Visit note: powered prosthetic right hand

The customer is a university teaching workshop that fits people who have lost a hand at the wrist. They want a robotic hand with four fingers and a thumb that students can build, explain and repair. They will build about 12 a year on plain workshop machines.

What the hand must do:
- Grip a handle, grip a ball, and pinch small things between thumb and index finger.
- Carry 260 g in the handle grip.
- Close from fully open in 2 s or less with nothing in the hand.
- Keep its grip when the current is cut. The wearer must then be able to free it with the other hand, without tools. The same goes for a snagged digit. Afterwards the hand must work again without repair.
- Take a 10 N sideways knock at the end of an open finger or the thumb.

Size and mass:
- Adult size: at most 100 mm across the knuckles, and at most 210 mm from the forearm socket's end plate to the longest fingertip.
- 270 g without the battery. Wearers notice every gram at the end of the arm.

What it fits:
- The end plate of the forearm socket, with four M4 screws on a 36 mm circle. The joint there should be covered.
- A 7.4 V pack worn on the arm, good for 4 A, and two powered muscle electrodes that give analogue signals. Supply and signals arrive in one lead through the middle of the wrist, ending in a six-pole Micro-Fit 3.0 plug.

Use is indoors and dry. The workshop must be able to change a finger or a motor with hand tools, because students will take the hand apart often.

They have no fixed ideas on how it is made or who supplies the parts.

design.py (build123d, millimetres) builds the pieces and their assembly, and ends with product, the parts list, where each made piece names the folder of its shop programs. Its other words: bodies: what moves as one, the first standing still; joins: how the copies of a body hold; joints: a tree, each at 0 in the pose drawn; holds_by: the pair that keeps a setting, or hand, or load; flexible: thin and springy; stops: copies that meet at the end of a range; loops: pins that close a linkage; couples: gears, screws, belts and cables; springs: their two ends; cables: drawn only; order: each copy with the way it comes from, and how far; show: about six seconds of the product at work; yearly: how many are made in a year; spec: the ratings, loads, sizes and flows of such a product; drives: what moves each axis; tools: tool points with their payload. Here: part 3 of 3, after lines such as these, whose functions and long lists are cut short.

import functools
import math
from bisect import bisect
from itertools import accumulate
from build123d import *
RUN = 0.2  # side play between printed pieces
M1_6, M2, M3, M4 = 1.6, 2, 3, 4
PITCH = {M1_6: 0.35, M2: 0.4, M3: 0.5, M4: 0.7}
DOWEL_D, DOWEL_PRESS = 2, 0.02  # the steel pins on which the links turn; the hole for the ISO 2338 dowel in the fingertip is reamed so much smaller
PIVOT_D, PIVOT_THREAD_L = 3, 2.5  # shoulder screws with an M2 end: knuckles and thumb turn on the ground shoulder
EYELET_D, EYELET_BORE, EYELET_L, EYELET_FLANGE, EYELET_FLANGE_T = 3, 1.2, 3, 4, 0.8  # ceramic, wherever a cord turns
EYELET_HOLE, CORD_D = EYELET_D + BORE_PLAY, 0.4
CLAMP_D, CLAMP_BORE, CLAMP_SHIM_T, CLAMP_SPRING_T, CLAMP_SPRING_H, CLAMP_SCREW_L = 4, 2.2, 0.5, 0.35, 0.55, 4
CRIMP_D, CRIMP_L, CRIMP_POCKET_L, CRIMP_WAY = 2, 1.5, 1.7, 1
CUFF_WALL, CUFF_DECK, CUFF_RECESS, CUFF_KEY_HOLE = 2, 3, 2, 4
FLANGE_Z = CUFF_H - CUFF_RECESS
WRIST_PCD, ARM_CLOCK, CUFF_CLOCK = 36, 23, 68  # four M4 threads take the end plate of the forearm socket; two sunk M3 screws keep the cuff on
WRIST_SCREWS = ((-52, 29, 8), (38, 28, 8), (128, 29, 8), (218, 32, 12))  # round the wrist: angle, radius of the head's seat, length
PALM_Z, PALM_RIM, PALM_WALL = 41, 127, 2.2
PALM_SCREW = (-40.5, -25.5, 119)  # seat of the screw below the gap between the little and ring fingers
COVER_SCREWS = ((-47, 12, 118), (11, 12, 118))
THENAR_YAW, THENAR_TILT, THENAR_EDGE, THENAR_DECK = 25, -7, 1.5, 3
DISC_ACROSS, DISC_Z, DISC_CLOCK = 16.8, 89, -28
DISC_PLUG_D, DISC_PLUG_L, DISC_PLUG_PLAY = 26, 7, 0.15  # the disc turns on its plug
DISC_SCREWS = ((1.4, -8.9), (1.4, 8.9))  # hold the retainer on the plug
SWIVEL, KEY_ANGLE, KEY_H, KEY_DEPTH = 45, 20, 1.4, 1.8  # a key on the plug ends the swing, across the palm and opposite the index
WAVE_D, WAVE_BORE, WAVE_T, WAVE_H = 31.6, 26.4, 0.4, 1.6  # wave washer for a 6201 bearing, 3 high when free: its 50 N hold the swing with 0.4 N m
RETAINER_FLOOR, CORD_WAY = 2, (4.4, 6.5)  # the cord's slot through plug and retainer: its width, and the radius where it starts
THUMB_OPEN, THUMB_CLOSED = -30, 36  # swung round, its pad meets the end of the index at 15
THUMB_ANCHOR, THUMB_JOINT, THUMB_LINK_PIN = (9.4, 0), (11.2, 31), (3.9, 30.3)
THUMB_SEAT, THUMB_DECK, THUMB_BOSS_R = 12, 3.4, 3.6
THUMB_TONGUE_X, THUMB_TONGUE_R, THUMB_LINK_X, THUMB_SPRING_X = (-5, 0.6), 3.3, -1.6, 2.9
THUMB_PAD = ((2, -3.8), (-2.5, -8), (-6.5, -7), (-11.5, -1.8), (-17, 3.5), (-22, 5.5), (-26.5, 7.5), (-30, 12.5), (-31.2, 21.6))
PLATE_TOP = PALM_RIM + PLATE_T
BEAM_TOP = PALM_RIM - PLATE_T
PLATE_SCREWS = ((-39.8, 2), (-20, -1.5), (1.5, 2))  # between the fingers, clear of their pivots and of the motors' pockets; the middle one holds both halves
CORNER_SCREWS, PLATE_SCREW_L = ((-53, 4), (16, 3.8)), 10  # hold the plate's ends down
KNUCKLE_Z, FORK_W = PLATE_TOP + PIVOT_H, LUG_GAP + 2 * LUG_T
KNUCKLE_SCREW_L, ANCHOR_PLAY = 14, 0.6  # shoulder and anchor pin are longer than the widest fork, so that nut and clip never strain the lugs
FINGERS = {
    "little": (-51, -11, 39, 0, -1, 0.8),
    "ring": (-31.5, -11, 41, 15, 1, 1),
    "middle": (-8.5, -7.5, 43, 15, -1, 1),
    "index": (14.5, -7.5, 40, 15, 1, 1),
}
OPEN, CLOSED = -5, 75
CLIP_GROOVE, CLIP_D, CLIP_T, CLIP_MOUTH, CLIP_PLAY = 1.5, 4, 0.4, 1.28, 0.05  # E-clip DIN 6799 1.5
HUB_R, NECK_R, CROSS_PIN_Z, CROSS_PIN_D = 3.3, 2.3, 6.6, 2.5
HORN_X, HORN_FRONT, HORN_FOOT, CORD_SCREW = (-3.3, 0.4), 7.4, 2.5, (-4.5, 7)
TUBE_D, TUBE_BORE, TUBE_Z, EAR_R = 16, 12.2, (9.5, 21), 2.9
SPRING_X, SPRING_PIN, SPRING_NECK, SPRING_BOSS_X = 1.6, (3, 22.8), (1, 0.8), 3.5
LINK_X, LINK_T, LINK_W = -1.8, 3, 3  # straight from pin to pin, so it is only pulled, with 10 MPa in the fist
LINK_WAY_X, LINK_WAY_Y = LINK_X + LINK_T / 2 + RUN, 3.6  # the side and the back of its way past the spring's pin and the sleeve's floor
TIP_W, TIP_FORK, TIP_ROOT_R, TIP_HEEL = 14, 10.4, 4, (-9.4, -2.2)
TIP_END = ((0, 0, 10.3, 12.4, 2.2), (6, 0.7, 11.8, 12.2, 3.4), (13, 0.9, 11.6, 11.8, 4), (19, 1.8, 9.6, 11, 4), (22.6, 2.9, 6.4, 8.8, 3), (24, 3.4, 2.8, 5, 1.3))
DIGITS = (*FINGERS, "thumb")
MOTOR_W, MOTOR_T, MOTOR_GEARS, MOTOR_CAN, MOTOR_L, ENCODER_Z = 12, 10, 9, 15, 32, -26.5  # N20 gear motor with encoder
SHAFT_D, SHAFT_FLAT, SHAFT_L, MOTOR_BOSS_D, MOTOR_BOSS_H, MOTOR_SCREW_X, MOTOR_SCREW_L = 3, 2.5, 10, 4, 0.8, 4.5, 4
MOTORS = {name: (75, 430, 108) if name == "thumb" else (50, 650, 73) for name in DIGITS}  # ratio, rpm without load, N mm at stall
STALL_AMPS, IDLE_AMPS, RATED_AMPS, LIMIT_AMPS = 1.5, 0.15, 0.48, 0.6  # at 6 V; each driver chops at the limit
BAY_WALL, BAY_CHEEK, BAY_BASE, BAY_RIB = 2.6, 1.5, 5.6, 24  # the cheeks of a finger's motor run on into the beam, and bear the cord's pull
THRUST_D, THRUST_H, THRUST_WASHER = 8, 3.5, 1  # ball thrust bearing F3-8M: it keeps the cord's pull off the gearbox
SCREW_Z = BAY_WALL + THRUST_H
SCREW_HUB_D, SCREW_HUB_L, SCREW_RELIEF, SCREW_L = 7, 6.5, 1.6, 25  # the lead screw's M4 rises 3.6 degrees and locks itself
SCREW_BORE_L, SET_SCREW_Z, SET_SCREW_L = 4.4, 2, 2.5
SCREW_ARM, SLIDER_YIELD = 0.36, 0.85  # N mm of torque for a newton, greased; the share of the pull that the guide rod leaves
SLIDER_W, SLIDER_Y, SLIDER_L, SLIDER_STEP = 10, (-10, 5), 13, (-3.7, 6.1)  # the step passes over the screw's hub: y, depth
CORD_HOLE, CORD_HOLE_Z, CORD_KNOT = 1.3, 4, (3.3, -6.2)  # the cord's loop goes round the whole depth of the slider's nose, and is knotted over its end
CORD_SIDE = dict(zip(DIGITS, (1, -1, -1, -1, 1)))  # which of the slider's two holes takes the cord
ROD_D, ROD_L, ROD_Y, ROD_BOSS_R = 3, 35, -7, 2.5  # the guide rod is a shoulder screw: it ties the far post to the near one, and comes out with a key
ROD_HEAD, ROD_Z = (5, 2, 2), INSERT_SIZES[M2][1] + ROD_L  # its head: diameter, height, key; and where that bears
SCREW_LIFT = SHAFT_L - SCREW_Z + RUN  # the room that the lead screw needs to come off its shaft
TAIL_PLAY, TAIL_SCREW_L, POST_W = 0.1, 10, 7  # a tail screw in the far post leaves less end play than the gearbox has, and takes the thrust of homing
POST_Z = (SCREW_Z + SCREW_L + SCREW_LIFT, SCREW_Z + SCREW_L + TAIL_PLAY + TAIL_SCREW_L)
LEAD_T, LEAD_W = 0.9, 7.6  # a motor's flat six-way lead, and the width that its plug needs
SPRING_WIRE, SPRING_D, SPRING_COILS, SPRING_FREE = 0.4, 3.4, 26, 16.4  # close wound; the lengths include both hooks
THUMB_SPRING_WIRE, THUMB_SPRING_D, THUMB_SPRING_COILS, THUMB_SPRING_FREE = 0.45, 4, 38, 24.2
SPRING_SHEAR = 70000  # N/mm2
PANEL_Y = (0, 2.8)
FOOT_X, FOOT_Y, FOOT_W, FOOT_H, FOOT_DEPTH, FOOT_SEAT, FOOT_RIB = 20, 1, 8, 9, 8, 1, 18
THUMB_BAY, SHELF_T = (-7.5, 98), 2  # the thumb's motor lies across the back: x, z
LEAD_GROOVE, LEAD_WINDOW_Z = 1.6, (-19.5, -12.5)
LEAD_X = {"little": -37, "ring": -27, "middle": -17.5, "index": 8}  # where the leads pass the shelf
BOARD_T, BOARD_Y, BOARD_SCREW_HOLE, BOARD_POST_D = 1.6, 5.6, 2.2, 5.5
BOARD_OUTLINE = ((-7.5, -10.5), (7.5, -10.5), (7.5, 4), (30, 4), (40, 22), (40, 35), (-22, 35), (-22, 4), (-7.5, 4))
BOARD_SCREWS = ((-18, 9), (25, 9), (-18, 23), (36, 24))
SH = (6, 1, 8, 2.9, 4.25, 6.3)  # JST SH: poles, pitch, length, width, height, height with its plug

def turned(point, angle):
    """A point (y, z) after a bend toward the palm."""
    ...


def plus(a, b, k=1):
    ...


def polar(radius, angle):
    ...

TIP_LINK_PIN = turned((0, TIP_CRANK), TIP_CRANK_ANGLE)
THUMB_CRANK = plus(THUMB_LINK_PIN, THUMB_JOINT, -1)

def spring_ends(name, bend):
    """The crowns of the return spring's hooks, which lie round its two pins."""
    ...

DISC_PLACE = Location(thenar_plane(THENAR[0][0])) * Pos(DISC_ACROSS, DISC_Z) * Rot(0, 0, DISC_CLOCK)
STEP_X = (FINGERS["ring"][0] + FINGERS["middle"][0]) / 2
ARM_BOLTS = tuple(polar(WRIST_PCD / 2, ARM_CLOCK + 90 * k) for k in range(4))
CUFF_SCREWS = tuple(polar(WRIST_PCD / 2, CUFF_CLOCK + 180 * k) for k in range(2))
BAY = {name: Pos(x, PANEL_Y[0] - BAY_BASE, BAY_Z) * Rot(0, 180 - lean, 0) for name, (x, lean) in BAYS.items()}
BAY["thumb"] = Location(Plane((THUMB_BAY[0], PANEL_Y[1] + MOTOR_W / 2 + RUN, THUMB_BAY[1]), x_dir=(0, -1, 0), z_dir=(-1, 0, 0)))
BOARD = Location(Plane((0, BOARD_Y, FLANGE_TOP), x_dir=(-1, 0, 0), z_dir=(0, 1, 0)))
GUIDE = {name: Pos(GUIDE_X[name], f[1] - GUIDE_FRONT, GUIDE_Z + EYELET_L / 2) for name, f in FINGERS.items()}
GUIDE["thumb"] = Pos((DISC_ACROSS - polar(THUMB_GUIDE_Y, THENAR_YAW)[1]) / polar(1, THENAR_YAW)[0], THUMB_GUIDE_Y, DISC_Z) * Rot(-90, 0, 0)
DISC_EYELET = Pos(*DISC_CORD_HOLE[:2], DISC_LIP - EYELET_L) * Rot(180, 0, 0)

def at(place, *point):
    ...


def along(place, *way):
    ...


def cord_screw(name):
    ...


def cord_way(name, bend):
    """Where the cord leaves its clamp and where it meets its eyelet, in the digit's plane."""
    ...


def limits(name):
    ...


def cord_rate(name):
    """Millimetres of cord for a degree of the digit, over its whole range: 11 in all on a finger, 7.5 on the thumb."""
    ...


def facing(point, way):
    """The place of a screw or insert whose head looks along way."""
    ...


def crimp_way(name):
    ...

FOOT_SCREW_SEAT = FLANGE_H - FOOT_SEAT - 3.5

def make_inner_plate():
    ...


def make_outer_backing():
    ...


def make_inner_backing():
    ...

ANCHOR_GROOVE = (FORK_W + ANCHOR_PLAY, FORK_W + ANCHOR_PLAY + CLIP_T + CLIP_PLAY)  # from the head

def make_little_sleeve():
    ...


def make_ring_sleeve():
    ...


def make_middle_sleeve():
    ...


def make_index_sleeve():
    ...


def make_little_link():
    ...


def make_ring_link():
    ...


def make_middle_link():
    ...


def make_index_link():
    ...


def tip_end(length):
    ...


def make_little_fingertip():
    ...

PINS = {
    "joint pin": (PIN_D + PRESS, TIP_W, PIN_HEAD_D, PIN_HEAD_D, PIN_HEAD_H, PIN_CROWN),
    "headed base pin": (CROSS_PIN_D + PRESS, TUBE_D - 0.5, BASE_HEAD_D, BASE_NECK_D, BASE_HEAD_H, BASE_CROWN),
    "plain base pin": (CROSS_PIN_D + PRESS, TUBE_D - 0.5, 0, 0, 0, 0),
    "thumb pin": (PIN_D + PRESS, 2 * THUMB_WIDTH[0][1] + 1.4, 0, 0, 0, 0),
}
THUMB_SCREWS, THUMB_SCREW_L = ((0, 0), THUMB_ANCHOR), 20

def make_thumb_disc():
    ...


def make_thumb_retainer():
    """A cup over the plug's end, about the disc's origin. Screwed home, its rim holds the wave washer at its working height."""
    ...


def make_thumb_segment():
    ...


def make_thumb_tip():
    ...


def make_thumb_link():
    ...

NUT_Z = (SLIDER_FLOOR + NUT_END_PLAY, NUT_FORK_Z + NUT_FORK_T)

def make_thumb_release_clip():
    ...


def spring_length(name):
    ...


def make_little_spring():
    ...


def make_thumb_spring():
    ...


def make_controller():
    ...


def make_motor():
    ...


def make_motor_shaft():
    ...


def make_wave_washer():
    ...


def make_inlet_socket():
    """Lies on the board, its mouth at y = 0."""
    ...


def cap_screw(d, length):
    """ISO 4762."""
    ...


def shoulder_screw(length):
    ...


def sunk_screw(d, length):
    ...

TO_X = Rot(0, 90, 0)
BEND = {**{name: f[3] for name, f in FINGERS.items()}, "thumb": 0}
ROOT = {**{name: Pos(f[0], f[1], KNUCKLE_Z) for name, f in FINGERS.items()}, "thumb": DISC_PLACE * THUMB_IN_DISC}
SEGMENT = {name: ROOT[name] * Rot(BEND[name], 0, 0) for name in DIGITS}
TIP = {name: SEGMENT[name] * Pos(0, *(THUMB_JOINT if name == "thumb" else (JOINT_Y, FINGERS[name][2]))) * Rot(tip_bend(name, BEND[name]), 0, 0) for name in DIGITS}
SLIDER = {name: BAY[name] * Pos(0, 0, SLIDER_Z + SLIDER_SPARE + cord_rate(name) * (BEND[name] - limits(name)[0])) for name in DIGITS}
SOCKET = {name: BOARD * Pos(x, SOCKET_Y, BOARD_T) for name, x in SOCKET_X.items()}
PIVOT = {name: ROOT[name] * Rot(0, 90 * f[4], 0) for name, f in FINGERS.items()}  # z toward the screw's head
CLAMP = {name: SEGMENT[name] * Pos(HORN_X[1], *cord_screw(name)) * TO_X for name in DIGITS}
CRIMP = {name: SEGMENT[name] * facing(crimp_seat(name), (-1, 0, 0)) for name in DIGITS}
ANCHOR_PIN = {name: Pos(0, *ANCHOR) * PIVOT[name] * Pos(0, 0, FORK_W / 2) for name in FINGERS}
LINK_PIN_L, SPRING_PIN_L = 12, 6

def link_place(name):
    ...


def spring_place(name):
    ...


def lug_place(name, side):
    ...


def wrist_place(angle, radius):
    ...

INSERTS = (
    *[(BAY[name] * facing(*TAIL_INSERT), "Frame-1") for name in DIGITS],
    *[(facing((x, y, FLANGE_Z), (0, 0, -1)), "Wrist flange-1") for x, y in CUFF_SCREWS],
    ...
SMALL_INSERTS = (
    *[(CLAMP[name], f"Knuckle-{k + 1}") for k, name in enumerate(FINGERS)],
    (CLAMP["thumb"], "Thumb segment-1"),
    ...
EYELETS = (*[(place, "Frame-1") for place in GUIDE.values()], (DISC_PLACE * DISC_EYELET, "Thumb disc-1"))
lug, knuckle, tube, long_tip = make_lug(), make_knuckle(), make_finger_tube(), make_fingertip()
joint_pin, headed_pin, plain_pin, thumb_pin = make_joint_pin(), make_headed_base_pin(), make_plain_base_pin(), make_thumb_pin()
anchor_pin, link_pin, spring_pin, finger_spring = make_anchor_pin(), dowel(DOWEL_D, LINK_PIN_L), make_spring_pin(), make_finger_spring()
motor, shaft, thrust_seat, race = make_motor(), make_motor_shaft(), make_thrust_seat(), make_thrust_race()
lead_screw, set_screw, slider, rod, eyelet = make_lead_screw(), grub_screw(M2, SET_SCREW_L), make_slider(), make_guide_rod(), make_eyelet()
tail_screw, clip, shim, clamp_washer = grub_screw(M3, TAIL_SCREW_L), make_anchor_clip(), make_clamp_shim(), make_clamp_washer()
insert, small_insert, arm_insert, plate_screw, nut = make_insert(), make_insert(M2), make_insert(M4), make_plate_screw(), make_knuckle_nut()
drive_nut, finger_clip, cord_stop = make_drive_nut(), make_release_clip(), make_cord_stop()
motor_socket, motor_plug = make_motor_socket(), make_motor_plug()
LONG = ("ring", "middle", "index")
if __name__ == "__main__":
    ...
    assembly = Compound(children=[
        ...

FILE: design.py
        Pos(0, 0, PALM_RIM) * make_inner_plate(),  # Inner plate-1
        Pos(0, 0, BEAM_TOP) * make_outer_backing(),  # Outer backing-1
        Pos(0, 0, BEAM_TOP) * make_inner_backing(),  # Inner backing-1
        *[lug_place(n, side) * lug for n in FINGERS for side in (-1, 1)],  # Lug
        *[PIVOT[n] * Pos(0, 0, KNUCKLE_SCREW_L - FORK_W / 2) * shoulder_screw(KNUCKLE_SCREW_L) for n in FINGERS],  # Knuckle screw
        *[PIVOT[n] * Pos(0, 0, -FORK_W / 2) * Rot(180, 0, 0) * nut for n in FINGERS],  # Knuckle nut
        *[ANCHOR_PIN[n] * anchor_pin for n in FINGERS],  # Anchor pin
        *[ANCHOR_PIN[n] * Pos(0, 0, -ANCHOR_GROOVE[0] - CLIP_T) * clip for n in FINGERS],  # Anchor clip
        *[SEGMENT[n] * knuckle for n in FINGERS],  # Knuckle
        *[CLAMP[n] * shim for n in DIGITS],  # Clamp shim
        *[CLAMP[n] * Pos(0, 0, CLAMP_SHIM_T) * clamp_washer for n in DIGITS],  # Clamp washer
        *[CLAMP[n] * Pos(0, 0, CLAMP_SHIM_T + CLAMP_SPRING_H) * cap_screw(M2, CLAMP_SCREW_L) for n in DIGITS],  # Cord screw
        *[CRIMP[n] * cord_stop for n in DIGITS],  # Cord stop
        *[SEGMENT[n] * tube for n in FINGERS],  # Finger tube
        *[SEGMENT[n] * Pos(PINS["plain base pin"][1] / 2, 0, CROSS_PIN_Z) * TO_X * plain_pin for n in ("little", "ring")],  # Plain base pin
        *[SEGMENT[n] * Pos(-TUBE_D / 2, 0, CROSS_PIN_Z) * Rot(0, -90, 0) * headed_pin for n in ("middle", "index")],  # Headed base pin
        *[SEGMENT[n] * Pos(LINK_WAY_X, *SPRING_PIN) * TO_X * spring_pin for n in FINGERS],  # Spring pin
        spring_place("little") * make_little_spring(),  # Little spring-1
        *[spring_place(n) * finger_spring for n in LONG],  # Finger spring
        SEGMENT["little"] * Pos(0, 0, TUBE_Z[1]) * make_little_sleeve(),  # Little sleeve-1
        SEGMENT["ring"] * Pos(0, 0, TUBE_Z[1]) * make_ring_sleeve(),  # Ring sleeve-1
        SEGMENT["middle"] * Pos(0, 0, TUBE_Z[1]) * make_middle_sleeve(),  # Middle sleeve-1
        SEGMENT["index"] * Pos(0, 0, TUBE_Z[1]) * make_index_sleeve(),  # Index sleeve-1
        link_place("little") * make_little_link(),  # Little link-1
        link_place("ring") * make_ring_link(),  # Ring link-1
        link_place("middle") * make_middle_link(),  # Middle link-1
        link_place("index") * make_index_link(),  # Index link-1
        TIP["little"] * make_little_fingertip(),  # Little fingertip-1
        *[TIP[n] * long_tip for n in LONG],  # Fingertip
        *[TIP[n] * Pos(TIP_W / 2, 0, 0) * TO_X * joint_pin for n in FINGERS],  # Joint pin
        *[TIP[n] * Pos(0.2 - TIP_W / 2, *TIP_LINK_PIN) * TO_X * link_pin for n in FINGERS],  # Link pin
        DISC_PLACE * make_thumb_disc(),  # Thumb disc-1
        *[ROOT["thumb"] * Pos(-THUMB_SEAT, y, z) * Rot(0, -90, 0) * shoulder_screw(THUMB_SCREW_L) for y, z in THUMB_SCREWS],  # Thumb screw
        DISC_PLACE * Pos(0, 0, -THENAR_DECK - WAVE_H) * make_wave_washer(),  # Wave washer-1
        DISC_PLACE * make_thumb_retainer(),  # Thumb retainer-1
        *[DISC_PLACE * facing((x, y, -DISC_PLUG_L - RETAINER_FLOOR), (0, 0, -1)) * cap_screw(M3, 6) for x, y in DISC_SCREWS],  # Disc screw
        SEGMENT["thumb"] * make_thumb_segment(),  # Thumb segment-1
        link_place("thumb") * make_thumb_link(),  # Thumb link-1
        spring_place("thumb") * make_thumb_spring(),  # Thumb spring-1
        TIP["thumb"] * make_thumb_tip(),  # Thumb tip-1
        *[TIP["thumb"] * Pos(PINS["thumb pin"][1] / 2, y, z) * TO_X * thumb_pin for y, z in ((0, 0), THUMB_CRANK)],  # Thumb pin
        *[BAY[n] * motor for n in FINGERS],  # Finger motor
        *[BAY[n] * shaft for n in FINGERS],  # Finger motor shaft
        BAY["thumb"] * make_motor(),  # Thumb motor-1
        BAY["thumb"] * make_motor_shaft(),  # Thumb motor shaft-1
        *[BAY[n] * Pos(side * MOTOR_SCREW_X, 0, BAY_WALL) * sunk_screw(M1_6, MOTOR_SCREW_L) for n in DIGITS for side in (-1, 1)],  # Motor screw
        *[BAY[n] * Pos(0, 0, BAY_WALL) * thrust_seat for n in DIGITS],  # Thrust seat
        *[BAY[n] * Pos(0, 0, BAY_WALL) * race for n in DIGITS],  # Thrust race
        *[BAY[n] * Pos(0, 0, SCREW_Z) * lead_screw for n in DIGITS],  # Lead screw
        *[BAY[n] * Pos(0, -SCREW_HUB_D / 2, SCREW_Z + SET_SCREW_Z) * Rot(90, 0, 0) * set_screw for n in DIGITS],  # Set screw
        *[SLIDER[n] * slider for n in DIGITS],  # Slider
        *[SLIDER[n] * drive_nut for n in DIGITS],  # Drive nut
        *[SLIDER[n] * finger_clip for n in FINGERS],  # Release clip
        SLIDER["thumb"] * make_thumb_release_clip(),  # Thumb release clip-1
        *[BAY[n] * Pos(0, ROD_Y, ROD_Z) * rod for n in DIGITS],  # Guide rod
        *[BAY[n] * Pos(0, 0, POST_Z[1]) * tail_screw for n in DIGITS],  # Tail screw
        *[place * eyelet for place, host in EYELETS],  # Eyelet
        BOARD * make_controller(),  # Controller-1
        *[BOARD * Pos(x, y, BOARD_T) * cap_screw(M2, 5) for x, y in BOARD_SCREWS],  # Board screw
        *[SOCKET[n] * motor_socket for n in DIGITS],  # Motor socket
        *[SOCKET[n] * motor_plug for n in DIGITS],  # Motor plug
        BOARD * Pos(0, BOARD_OUTLINE[0][1]) * Rot(0, 180, 0) * make_inlet_socket(),  # Inlet socket-1
        *[facing((x, y, FLANGE_Z), (0, 0, -1)) * arm_insert for x, y in ARM_BOLTS],  # Arm insert
        *[place * insert for place, host in INSERTS],  # Insert
        *[place * small_insert for place, host in SMALL_INSERTS],  # Small insert
        *[Pos(x, y, PLATE_TOP) * plate_screw for x, y in PLATE_SCREWS],  # Plate screw
        *[Pos(x, y, PLATE_TOP) * cap_screw(M2, PLATE_SCREW_L) for x, y in CORNER_SCREWS],  # Corner screw
        *[facing((side * FOOT_X, FOOT_Y, FLANGE_Z + FOOT_SCREW_SEAT), (0, 0, -1)) * cap_screw(M3, 8) for side in (-1, 1)],  # Foot screw
        *[facing((x, y, FLANGE_Z - CUFF_DECK), (0, 0, -1)) * sunk_screw(M3, 8) for x, y in CUFF_SCREWS],  # Cuff screw
        *[wrist_place(angle, seat) * cap_screw(M3, length) for angle, seat, length in WRIST_SCREWS[:3]],  # Wrist screw
        wrist_place(*WRIST_SCREWS[3][:2]) * cap_screw(M3, WRIST_SCREWS[3][2]),  # Long wrist screw-1
        facing(PALM_SCREW, (0, -1, 0)) * cap_screw(M3, 14),  # Palm screw-1
        *[facing(point, (0, 1, 0)) * cap_screw(M3, 8) for point in COVER_SCREWS],  # Cover screw
    ])


# ---- The product
def knuckle_torque(name, amps):
    """N m at the digit's base where they are least: the hand open, the cord's lever short, the guides and the spring taken off."""
    wire, d, coils, free = (THUMB_SPRING_WIRE, THUMB_SPRING_D, THUMB_SPRING_COILS, THUMB_SPRING_FREE) if name == "thumb" else (SPRING_WIRE, SPRING_D, SPRING_COILS, SPRING_FREE)
    bend = limits(name)[0]
    lever = lambda ends: abs(math.dist(*ends(name, bend + 1)) - math.dist(*ends(name, bend))) / math.radians(1)
    pull = MOTORS[name][2] * (amps - IDLE_AMPS) / (STALL_AMPS - IDLE_AMPS) / SCREW_ARM * SLIDER_YIELD * (0.75 if name == "thumb" else 0.95)
    back = SPRING_SHEAR * wire**4 / (8 * (d - wire) ** 3 * coils) * (math.dist(*spring_ends(name, bend)) - free)
    return round((pull * lever(cord_way) - back * lever(spring_ends)) / 1000, 2)


def knuckle_speed(name):
    return round(MOTORS[name][1] / 60 * PITCH[M4] / cord_rate(name))


def through_eyelet(body, place, ends):
    way = along(place, 0, 0, ends[1] - ends[0])
    return [(body, at(place, 0, 0, z), way) for z in ends]


def cord(name):
    """Braided line for 400 N, tied to the slider. On the digit it goes round the clamp's screw and through the lever, and is passed twice through its stop before that is crimped."""
    inward, anchor = (EYELET_FLANGE_T, -EYELET_L), cord_way(name, BEND[name])
    start, pull = at(SLIDER[name], CORD_SIDE[name] * CORD_KNOT[0], CORD_KNOT[1], 0), along(ROOT[name], 0, *plus(*anchor, -1))
    way = [(f"{name} slider", start, plus(at(GUIDE[name], 0, 0, 0), start, -1))]
    end = [(name, at(ROOT[name], HORN_X[1] + CORD_D / 2, *anchor[0]), pull),
           *[(name, at(SEGMENT[name], HORN_X[1] + CORD_D / 2, *plus(cord_screw(name), turned((0, (M2 + CORD_D) / 2), a))), along(SEGMENT[name], 0, *turned((1, 0), a))) for a in (0, -90)],
           *through_eyelet(name, CRIMP[name], (-crimp_way(name)["depth"], CRIMP_L))]
    if name == "thumb":
        return [*way, *through_eyelet("palm", GUIDE[name], (EYELET_FLANGE_T + CORD_D, -EYELET_L)), *through_eyelet("thumb base", DISC_PLACE * DISC_EYELET, inward), *end]
    return [*way, *through_eyelet("palm", GUIDE[name], inward[::-1]), *end]


def motor_lead(name):
    """From the encoder's board to the plug; those of the fingers leave by their windows and pass behind the thumb's drive."""
    x, y, z = at(SOCKET[name], 0, 0, SH[5])
    bend, down = 3 * LEAD_T, (0, 0, -1)
    if name == "thumb":
        start = at(BAY[name], -MOTOR_W / 2 - LEAD_T / 2, 0, ENCODER_Z)
        way = [(start, down)]
    else:
        groove, axis = MOTOR_T / 2 + LEAD_T / 2, along(BAY[name], 0, 0, 1)
        window = at(BAY[name], 0, BAY_BASE + PANEL_Y[1], sum(LEAD_WINDOW_Z) / 2)
        past = (LEAD_X[name], y + bend, THUMB_BAY[1] + BAY_BASE + SHELF_T / 2)
        way = [(at(BAY[name], 0, groove, ENCODER_Z), axis), (at(BAY[name], 0, groove, LEAD_WINDOW_Z[0]), axis), (window, (0, 1, 0)),
               (((window[0] + 3 * past[0]) / 4, past[1] - bend - 1, window[2] - 1), (past[0] - window[0], past[1] - window[1], 0)), (past, down)]
    return [("palm", *p) for p in (*way, ((x, y + bend, z + bend), down), ((x, y, z), (0, -1, 0)))]


NUMBER = {name: k + 1 for k, name in enumerate(DIGITS)}
TIP_COPY = {"little": "Little fingertip-1", "ring": "Fingertip-1", "middle": "Fingertip-2", "index": "Fingertip-3", "thumb": "Thumb tip-1"}
SPRING_COPY = {"little": "Little spring-1", "ring": "Finger spring-1", "middle": "Finger spring-2", "index": "Finger spring-3", "thumb": "Thumb spring-1"}
BASE_PIN_COPY = {"little": "Plain base pin-1", "ring": "Plain base pin-2", "middle": "Headed base pin-1", "index": "Headed base pin-2"}
MOTOR_COPIES = {name: ["Thumb motor-1", "Thumb motor shaft-1"] if name == "thumb" else [f"Finger motor-{k}", f"Finger motor shaft-{k}"] for name, k in NUMBER.items()}
RELEASE_COPY = {name: "Thumb release clip-1" if name == "thumb" else f"Release clip-{k}" for name, k in NUMBER.items()}
PLATE_COPY = {name: "Outer plate-1" if f[0] < STEP_X else "Inner plate-1" for name, f in FINGERS.items()}
AXIS = {name: along(ROOT[name], 1, 0, 0) for name in DIGITS}
BASE_BODY = {name: "thumb base" if name == "thumb" else "palm" for name in DIGITS}
SET_IN = {f"{piece}-{k + 1}": seat for piece, seats in (("Insert", INSERTS), ("Small insert", SMALL_INSERTS), ("Eyelet", EYELETS)) for k, seat in enumerate(seats)}
CLAMP_PIECES = ("Clamp shim", "Clamp washer", "Cord screw")
KNOCK = 10  # newtons across a digit's end
UP, DOWN, FRONT, BACK = (0, 0, 1), (0, 0, -1), (0, -1, 0), (0, 1, 0)


def of(name, *pieces):
    return [f"{piece}-{NUMBER[name]}" for piece in pieces]


def own(name, piece):
    return f"{name.capitalize()} {piece}-1"


def many(piece, first, last):
    return [f"{piece}-{k}" for k in range(first, last + 1)]


def lugs(name):
    return many("Lug", 2 * NUMBER[name] - 1, 2 * NUMBER[name])


def put(copies, way=None, travel=25):
    return {"put": [copies] if isinstance(copies, str) else list(copies), **({"from": way, "travel": travel} if way else {})}


def set_in(host):
    return [copy for copy, seat in SET_IN.items() if seat[1] == host]


def insert_steps(host):
    return [put(copy, along(SET_IN[copy][0], 0, 0, 1), 8) for copy in set_in(host)]


def clamp_steps(name, host):
    return [put(host), *insert_steps(host), *[put(copy, AXIS[name], 12) for copy in of(name, *CLAMP_PIECES)], put(of(name, "Cord stop"), along(CRIMP[name], 0, 0, 1), 12)]


def finger_steps(name):
    lengthwise = along(SEGMENT[name], 0, 0, 1)
    right, left, below = (1, 0, 0), (-1, 0, 0), along(SEGMENT[name], 0, 0, -1)
    return {"group": f"{name} finger", "steps": [
        put(of(name, "Finger tube")),
        put(of(name, "Spring pin"), right, 12),
        put(own(name, "sleeve"), lengthwise, 10),
        put(SPRING_COPY[name], along(spring_place(name), 0, 0, -1), 25),
        put(own(name, "link"), below, 45),
        put(TIP_COPY[name], lengthwise, 20),
        put(of(name, "Link pin"), left, 15),
        put(of(name, "Joint pin"), right, 18),
        {"group": f"{name} knuckle", "steps": clamp_steps(name, *of(name, "Knuckle"))},
        put(f"@{name} knuckle", below, 15),
        put(BASE_PIN_COPY[name], left, 18),
    ]}


def mount_steps(name):
    """A finger goes between its lugs. Its screw's socket looks out from the half plate, so a key holds it while the nut is locked on the shoulder. A nylon patch on the thread keeps it there."""
    side = (FINGERS[name][4], 0, 0)
    return [
        finger_steps(name),
        put(f"@{name} finger", UP, 15),
        put(of(name, "Anchor pin"), side, 20),
        put(of(name, "Anchor clip"), BACK, 8),
        put(of(name, "Knuckle screw"), side, 20),
        {"put": of(name, "Knuckle nut"), "path": [[-side[0] * (PIVOT_THREAD_L + RUN), 0, 0], [0, -15, 0]]},
    ]


def plate_steps(half):
    """Each half gets both its fingers on the bench, and comes off with them for service."""
    carried = [name for name in FINGERS if PLATE_COPY[name] == own(half, "plate")]
    return [{"group": f"{half} plate", "steps": [
        put(own(half, "plate")), put(own(half, "backing"), DOWN, 8), put([copy for name in carried for copy in lugs(name)], UP, 8), *[step for name in carried[::-1] for step in mount_steps(name)],
    ]}, put(f"@{half} plate", UP, 12)]


def drive_steps(name):
    """The set screw is tightened with the slider run out, clear of the hub. The tail screw gets thread locker, is run in until it touches, and is eased a fifth of a turn."""
    way = lambda *v: along(BAY[name], *v)
    k, out = NUMBER[name], way(-20, 0, 0) if name == "thumb" else way(0, -20, 0)
    return [
        put(MOTOR_COPIES[name], way(0, 0, -1), 50),
        {"put": many("Motor screw", 2 * k - 1, 2 * k), "path": [way(0, 0, SHAFT_L + MOTOR_SCREW_L), out]},
        put(of(name, "Thrust seat", "Thrust race"), way(0, 0, 1), 10),
        {"group": f"{name} screw", "steps": [put(of(name, "Lead screw")), put(of(name, "Set screw"), way(0, -1, 0), 6), put(of(name, "Slider"), way(0, 0, 1), 28),
                                             put(RELEASE_COPY[name], way(0, -1, 0), 18), put(of(name, "Drive nut"), way(0, 0, 1), 20)]},
        {"put": [f"@{name} screw"], "path": [way(0, 0, SCREW_LIFT), out]},
        put(of(name, "Guide rod"), way(0, 0, 1), ROD_L + 5),
        put(of(name, "Tail screw"), way(0, 0, 1), TAIL_SCREW_L + 2),
    ]


def made(folder, material, finish):
    return {"folder": folder, "material": material, "finish": finish}


WHITE, BLACK, STEEL = "white plastic", "#1c1e24 plastic", "blackened steel"
MOTOR_NAME = {name: f"micro metal gear motor N20, high power, 6 V {STALL_AMPS} A, {ratio}:1, {rpm} rpm, {stall / 1000} N m, encoder" for name, (ratio, rpm, stall) in MOTORS.items()}
THRUST_NAME = f"thrust ball bearing F3-8M, {SHAFT_D} x {THRUST_D} x {THRUST_H}"
thread = lambda male, d, start, end: {"male": male, "d": d, "pitch": PITCH[d], "from": list(start), "to": list(end)}
THUMB_UP, THUMB_SIDE, DISC_IN = along(ROOT["thumb"], 0, 0, 1), along(ROOT["thumb"], -1, 0, 0), along(DISC_PLACE, 0, 0, -1)
PRINTED_WHITE = ("Cuff", "Wrist flange", "Frame", "Knuckle", "Finger tube", "Little sleeve", *[f"{n.capitalize()} link" for n in DIGITS], "Thumb disc", "Thumb segment")
PRINTED_BLACK = ("Palm shell", "Back cover", "Ring sleeve", "Middle sleeve", "Index sleeve", "Fingertip", "Little fingertip", "Thumb tip", "Thumb retainer")
folder = lambda piece: piece.lower().replace(" ", "_")

product = {
    "name": "Cord-driven prosthetic hand",
    "yearly": 12,
    "pieces": {
        **{p: made(folder(p), "PETG", WHITE) for p in PRINTED_WHITE},
        **{p: made(folder(p), "PETG", BLACK) for p in PRINTED_BLACK},
        **{p: made(folder(p), "acrylic", "clear") for p in ("Outer plate", "Inner plate", "Outer backing", "Inner backing", "Lug")},
        **{p: made(folder(p), "acetal (POM)", WHITE) for p in ("Joint pin", "Headed base pin", "Plain base pin", "Thumb pin")},
        **{p: made(folder(p), "stainless steel 304", "steel") for p in ("Finger spring", "Little spring", "Thumb spring")},
        "Lead screw": {**made("lead_screw", "stainless steel 303", "steel"),
                       "threads": [thread(True, M4, (0, 0, SCREW_HUB_L + SCREW_RELIEF), (0, 0, SCREW_L)), thread(False, M2, (0, -SCREW_HUB_D / 2, SET_SCREW_Z), (0, -SHAFT_D / 2, SET_SCREW_Z))]},
        "Anchor pin": made("anchor_pin", "stainless steel 17-4PH", "steel"),  # turned from rod as sold, condition H1150
        "Slider": made("slider", "acetal (POM)", WHITE),
        "Drive nut": {**made("drive_nut", "phosphor bronze", "bronze"), "threads": [thread(False, M4, (0, 0, NUT_Z[0]), (0, 0, NUT_Z[1]))]},
        # Each release is tripped ten times to bed it in; then its bow is set on a spring balance, to within 5 N
        **{p: {**made(folder(p), "spring steel", "steel"), "flexible": True} for p in ("Release clip", "Thumb release clip")},
        "Controller": made("controller", "FR4", "green plastic"),
        **{p: {"bought": f"ISO4762 {size}", "finish": STEEL} for p, size in (
            ("Disc screw", "M3x6"), ("Foot screw", "M3x8"), ("Wrist screw", "M3x8"), ("Long wrist screw", "M3x12"), ("Palm screw", "M3x14"), ("Cover screw", "M3x8"), ("Board screw", "M2x5"),
            ("Corner screw", f"M2x{PLATE_SCREW_L}"))},
        **{p: {"bought": f"shoulder screw {PIVOT_D} x {length}, {end}, hexagon socket", "material": "steel", "finish": STEEL, "grams": round(0.5 + 0.055 * length, 1),
               "threads": [thread(True, M2, (0, 0, -length), (0, 0, -length - PIVOT_THREAD_L))]}
           for p, length, end in (("Knuckle screw", KNUCKLE_SCREW_L, "M2 with nylon patch"), ("Thumb screw", THUMB_SCREW_L, "M2"))},
        "Guide rod": {"bought": f"ground shoulder screw {ROD_D} x {ROD_L}, M2, hexagon socket", "material": "stainless steel 303", "finish": "steel", "grams": 2.3,
                      "threads": [thread(True, M2, (0, 0, -ROD_L), (0, 0, -ROD_L - PIVOT_THREAD_L))]},
        "Knuckle nut": {"bought": "ISO4035 M2", "finish": "steel"},
        "Anchor clip": {"bought": f"DIN6799 {CLIP_GROOVE}", "finish": "steel"},
        "Cord screw": {"bought": f"ISO4762 M2x{CLAMP_SCREW_L}", "finish": "steel"},

        "Cord stop": {"bought": f"brass crimp sleeve {CRIMP_D} x {CRIMP_L}, for line of {CORD_D}", "material": "brass C260", "finish": "brass", "grams": 0.035},
        # The shim lies on the insert, and only half a turn of cord is drawn there
        "Clamp shim": {"bought": f"shim washer {CLAMP_BORE} x {CLAMP_D} x {CLAMP_SHIM_T}", "material": "stainless steel 304", "finish": "steel", "grams": 0.035},
        "Clamp washer": {"bought": f"conical spring washer for M2, {CLAMP_BORE} x {CLAMP_D} x {CLAMP_SPRING_T}, 0.6 high", "material": "spring steel", "finish": STEEL, "grams": 0.024},
        "Plate screw": {"bought": f"ISO7380 M3x{PLATE_SCREW_L}", "finish": "steel"},
        "Tail screw": {"bought": f"ISO4026 M3x{TAIL_SCREW_L}", "finish": STEEL},
        "Cuff screw": {"bought": "ISO10642 M3x8", "finish": STEEL},
        "Set screw": {"bought": f"ISO4026 M2x{SET_SCREW_L}", "finish": STEEL},
        "Motor screw": {"bought": f"countersunk screw M1.6 x {MOTOR_SCREW_L}, hexagon socket", "material": "steel", "finish": STEEL, "grams": 0.07,
                        "threads": [thread(True, M1_6, (0, 0, -0.7), (0, 0, -MOTOR_SCREW_L))]},
        "Insert": {"bought": "INSERT M3x4"},
        "Small insert": {"bought": "INSERT M2x3"},
        "Arm insert": {"bought": "INSERT M4x6"},
        "Link pin": {"bought": f"ISO2338 {DOWEL_D}x{LINK_PIN_L}", "finish": "steel"},
        "Spring pin": {"bought": f"DIN 1469 grooved pin with neck, {DOWEL_D} x {SPRING_PIN_L}", "material": "stainless steel 303", "finish": "steel", "grams": 0.13},
        **{p: {"bought": MOTOR_NAME[n], "material": "steel", "finish": "zinc steel", "grams": 10.5,
               "threads": [thread(False, M1_6, (side * MOTOR_SCREW_X, 0, 0), (side * MOTOR_SCREW_X, 0, -1.5)) for side in (-1, 1)]} for p, n in (("Finger motor", "index"), ("Thumb motor", "thumb"))},
        **{p: {"bought": MOTOR_NAME[n], "material": "steel", "finish": "steel", "grams": 1.2} for p, n in (("Finger motor shaft", "index"), ("Thumb motor shaft", "thumb"))},
        **{p: {"bought": THRUST_NAME, "material": "bearing steel 100Cr6", "finish": "steel", "grams": grams} for p, grams in (("Thrust seat", 0.3), ("Thrust race", 0.55))},
        "Eyelet": {"bought": f"flanged ceramic yarn eyelet, {EYELET_D} x {EYELET_L}, bore {EYELET_BORE}", "material": "alumina ceramic", "finish": WHITE, "grams": 0.1},
        "Wave washer": {"bought": "wave spring washer for bearing 6201, 31.6 x 26.4 x 0.4, 50 N", "material": "spring steel", "finish": "bright steel", "grams": 0.744, "flexible": True},
        "Motor socket": {"bought": "JST SH board socket BM06B-SRSS-TB, 6 poles, 1 A", "material": "PA6", "finish": WHITE, "grams": 0.12},
        "Motor plug": {"bought": "JST SH crimp plug SHR-06V-S, 6 poles, 1 A", "material": "PA6", "finish": WHITE, "grams": 0.08},
        "Inlet socket": {"bought": "Micro-Fit 3.0 board header 43045-0600, 6 poles, 5 A", "material": "PA6", "finish": "black plastic", "grams": 1.2},
    },
    "bodies": {
        "palm": ["Frame-1"],
        **{n: [*of(n, "Knuckle", "Small insert", *CLAMP_PIECES, "Cord stop", "Finger tube", "Spring pin"), BASE_PIN_COPY[n], own(n, "sleeve"), SPRING_COPY[n]] for n in FINGERS},
        **{f"{n} tip": [TIP_COPY[n], *of(n, "Joint pin", "Link pin")] for n in FINGERS},
        "thumb base": ["Thumb disc-1", "Thumb retainer-1", "Wave washer-1", *many("Thumb screw", 1, 2), *many("Disc screw", 1, 2), *set_in("Thumb disc-1")],
        "thumb": ["Thumb segment-1", *of("thumb", "Small insert", *CLAMP_PIECES, "Cord stop"), SPRING_COPY["thumb"]],
        "thumb tip": ["Thumb tip-1", "Thumb pin-1", "Thumb pin-2"],
        **{f"{n} link": [own(n, "link")] for n in DIGITS},
        **{f"{n} slider": [*of(n, "Slider", "Drive nut"), RELEASE_COPY[n]] for n in DIGITS},
        **{f"{n} screw": [MOTOR_COPIES[n][1], *of(n, "Thrust race", "Lead screw", "Set screw")] for n in DIGITS},
    },
    "joins": [
        # Eyelets are set in epoxy. The inserts are knurled and melted in, not pressed cold
        *[[copy, host, "glue" if copy.startswith("Eyelet") else "press"] for copy, (place, host) in SET_IN.items()],
        *[[copy, "Wrist flange-1", "press"] for copy in many("Arm insert", 1, len(ARM_BOLTS))],
        # Lugs and backings: acrylic cement, with pins through the screw holes while it sets. Sleeves: epoxy
        *[[own(half, "backing"), own(half, "plate"), "glue"] for half in ("outer", "inner")],
        *[join for n in FINGERS for join in (
            *[[copy, PLATE_COPY[n], "glue"] for copy in lugs(n)], [*of(n, "Anchor clip", "Anchor pin"), "snap"],
            [BASE_PIN_COPY[n], *of(n, "Knuckle"), "press"], [*of(n, "Spring pin", "Finger tube"), "press"], [own(n, "sleeve"), *of(n, "Finger tube"), "glue"],
            [*of(n, "Joint pin"), TIP_COPY[n], "press"], [*of(n, "Link pin"), TIP_COPY[n], "press"])],
        # Nut and slider move as one until an overload parts this snap
        *[[*of(n, "Drive nut"), RELEASE_COPY[n], "snap"] for n in DIGITS],
        # Medium thread locker keeps the tail screws set; a key undoes it
        *[[*of(n, "Tail screw", "Insert"), "glue"] for n in DIGITS],
        *[[copy, "Thumb tip-1", "press"] for copy in many("Thumb pin", 1, 2)],
        *[[copy, "Controller-1", "solder"] for copy in (*many("Motor socket", 1, 5), "Inlet socket-1")],
        # The plugs are keyed, hold by a friction lock and pull out by hand
        *[[*of(n, "Motor plug", "Motor socket"), "press"] for n in DIGITS],
    ],
    "joints": [
        {"name": "thumb swivel", "type": "hinge", "on": "palm", "moves": "thumb base", "at": at(DISC_PLACE, 0, 0, 0), "axis": DISC_IN, "range": [0, SWIVEL], "holds_by": ["Wave washer-1", "Palm shell-1"]},
        *[joint for n in DIGITS for joint in (
            {"name": f"{n} knuckle", "type": "hinge", "on": BASE_BODY[n], "moves": n, "at": at(ROOT[n], 0, 0, 0), "axis": AXIS[n], "range": [v - BEND[n] for v in limits(n)]},
            {"name": f"{n} tip joint", "type": "hinge", "on": n, "moves": f"{n} tip", "at": at(TIP[n], 0, 0, 0), "axis": AXIS[n]},
            {"name": f"{n} link anchor", "type": "hinge", "on": BASE_BODY[n], "moves": f"{n} link", "at": at(link_place(n), 0, 0, LINK_T / 2), "axis": AXIS[n]},
            {"name": f"{n} slide", "type": "slide", "on": "palm", "moves": f"{n} slider", "at": at(SLIDER[n], 0, 0, SLIDER_L / 2), "axis": along(BAY[n], 0, 0, 1)},
            {"name": f"{n} motor", "type": "hinge", "on": "palm", "moves": f"{n} screw", "at": at(BAY[n], 0, 0, 0), "axis": along(BAY[n], 0, 0, -1)},
        )],
    ],
    "loops": [{"between": [f"{n} link", f"{n} tip"], "at": at(TIP[n], *((THUMB_LINK_X, *THUMB_CRANK) if n == "thumb" else (LINK_X, *TIP_LINK_PIN))), "axis": AXIS[n]} for n in DIGITS],
    "stops": [
        *[{"joint": f"{n} knuckle", "at": OPEN - BEND[n], "between": [*of(n, "Knuckle"), lugs(n)[0]]} for n in FINGERS],
        *[{"joint": "thumb swivel", "at": end, "between": ["Thumb disc-1", "Palm shell-1"]} for end in (0, SWIVEL)],
    ],
    # The cord only closes a digit, and its spring opens it. Its lever grows from 5.7 when open to 9; the ratio is the mean
    "couples": [couple for n in DIGITS for couple in (
        {"follows": f"{n} slide", "drive": f"{n} knuckle", "ratio": cord_rate(n), "cable": True},
        {"follows": f"{n} motor", "drive": f"{n} slide", "ratio": 360 / PITCH[M4], "between": of(n, "Lead screw", "Drive nut")},
    )],
    # At the current limit a finger's pad presses with 3 N when open and 11 N in the fist, and the thumb's with 6 N in the pinch; the screws keep that without current
    "drives": [{"joint": f"{n} knuckle", "by": MOTOR_COPIES[n], "rated": knuckle_torque(n, RATED_AMPS), "peak": knuckle_torque(n, LIMIT_AMPS), "speed": knuckle_speed(n)} for n in DIGITS],
    "tools": [{"on": TIP_COPY[n], "at": at(TIP[n], 0, *THUMB_PAD[-2]) if n == "thumb" else at(TIP[n] * tip_end(FINGERS[n][5]), 0, -4.5, TIP_END[2][0] * FINGERS[n][5]),
               "payload_kg": 0.26 / len(DIGITS)} for n in DIGITS],  # five digits share a grip of 260 g
    "springs": [{"copy": SPRING_COPY[n], "from": [BASE_BODY[n], at(spring_place(n), 0, 0, 0)], "to": ["thumb tip" if n == "thumb" else n, at(spring_place(n), 0, 0, spring_length(n))]} for n in DIGITS],
    # 7.4 V, 3.1 A at most: a two-cell pack with its own protection board and main switch, worn on the arm and not drawn -> inlet J1 (5 A a pole) -> 4 A fuse -> three DRV8833.
    #   The switch cuts all drives; the lead screws keep the grip, and the release clips let it be opened by hand.
    # Motors: one bridge each, pulsed down to 6 V and chopped at 0.6 A by its own sense resistor -> J2 to J6 (1 A a pole) -> two ways of the motor's lead.
    #   That resistor is picked on test, once the drive is run in: the next larger value is fitted while the nut stalls above three quarters of its release.
    # 5 V, 0.1 A: regulator on the controller -> microcontroller, and each motor's encoder by the other four ways of its lead. An encoder tells where its digit stands,
    #   and when it has met the object: the firmware, which is no part of this design, then stops that motor alone. Its datum is the slider run slowly onto the near post,
    #   at switch-on and at each full opening; that run also snaps a freed slider back onto its nut.
    # Sensors: two active muscle electrodes on the arm take 5 V through a resettable fuse and return their signals by poles 3 to 6 of J1 to analogue inputs.
    # There is no brake or fan. Each cord is drawn from where it leaves its slider, and each motor's flat lead as one wire
    "cables": [
        *[{"d": CORD_D, "finish": "black plastic", "through": cord(n)} for n in DIGITS],
        *[{"d": LEAD_T, "finish": "orange plastic", "through": motor_lead(n)} for n in DIGITS],
    ],
    # Cords aren't in the order: each comes with its stop, is clamped on its digit and threaded, and is tied taut to its slider with the digit open: the fingers' before
    # the palm shell goes on, the thumb's before the back cover does. Each spring is hooked on its pin before the sleeve closes over it
    "order": [
        put("Wrist flange-1"),
        put(many("Arm insert", 1, len(ARM_BOLTS)), DOWN, 10),
        *insert_steps("Wrist flange-1"),
        {"group": "frame", "steps": [
            put("Frame-1"),
            *insert_steps("Frame-1"),
            *[step for n in DIGITS for step in drive_steps(n)],
            {"group": "controller", "steps": [put("Controller-1"), put(many("Motor socket", 1, 5), BACK, 10), put("Inlet socket-1", FRONT, 10)]},
            put("@controller", BACK, 25),
            put(many("Board screw", 1, 4), BACK, 12),
            put(many("Motor plug", 1, 5), BACK, 10),
        ]},
        put("@frame", UP, 30),
        put(many("Foot screw", 1, 2), DOWN, 20),
        *plate_steps("outer"),
        *plate_steps("inner"),
        put(many("Plate screw", 1, len(PLATE_SCREWS)), UP, 14),
        put(many("Corner screw", 1, len(CORNER_SCREWS)), UP, 14),
        {"group": "palm side", "steps": [
            put("Thumb disc-1"),
            *insert_steps("Thumb disc-1"),
            {"group": "thumb", "steps": [
                *clamp_steps("thumb", "Thumb segment-1"),
                put("Thumb link-1", along(ROOT["thumb"], 0, *plus(THUMB_ANCHOR, THUMB_LINK_PIN, -1)), 40),
                put("Thumb spring-1", along(spring_place("thumb"), 0, 0, -1), 35),
                put("Thumb tip-1", THUMB_UP, 20),
                put(many("Thumb pin", 1, 2), THUMB_SIDE, 18),
            ]},
            put("@thumb", THUMB_UP, 25),
            put(many("Thumb screw", 1, 2), THUMB_SIDE, 25),
            put("Palm shell-1", DISC_IN, 30),
            *[{"put": [copy], "path": [along(DISC_PLACE, 0, 0, -lift), along(DISC_PLACE * Rot(0, 0, -DISC_CLOCK), -6, 0, -6)]} for copy, lift in (("Wave washer-1", 4.2), ("Thumb retainer-1", 2.6))],
            put(many("Disc screw", 1, 2), DISC_IN, 12),
        ]},
        put("@palm side", FRONT, 60),
        put("Palm screw-1", FRONT, 18),
        put("Back cover-1", BACK, 40),
        put(many("Cover screw", 1, 2), BACK, 20),
        *[put(copy, (*polar(1, angle), 0), 16) for copy, (angle, seat, length) in zip((*many("Wrist screw", 1, 3), "Long wrist screw-1"), WRIST_SCREWS)],
        put("Cuff-1", DOWN, 20),
        put(many("Cuff screw", 1, len(CUFF_SCREWS)), DOWN, 45),
    ],
    "show": [
        {"move": {**{f"{n} knuckle": bend - BEND[n] for n, bend in zip(DIGITS, bends)}, "thumb swivel": swivel}, "seconds": seconds} for bends, swivel, seconds in (
            ((OPEN, OPEN, OPEN, OPEN, THUMB_OPEN), 0, 0.9),
            ((62, 58, 50, 48, 8), 0, 1.6),
            ((20, 15, 10, 5, THUMB_OPEN), SWIVEL, 1.2),
            ((10, 15, 25, 51, 14), SWIVEL, 1.4),
            (tuple(BEND.values()), 0, 1.1),
        )
    ],
    "spec": {"grams": 270, "volts": 7.4,
             "mates": [["Wrist flange-1", f"PCD {WRIST_PCD}"]],
             "loads": [{"on": TIP_COPY[n], "newtons": KNOCK, "way": AXIS[n], "at": at(TIP[n], 0, *THUMB_PAD[-2]) if n == "thumb" else at(TIP[n] * tip_end(1), 0, 0, TIP_END[2][0])}
                       for n in ("middle", "thumb")]},
}
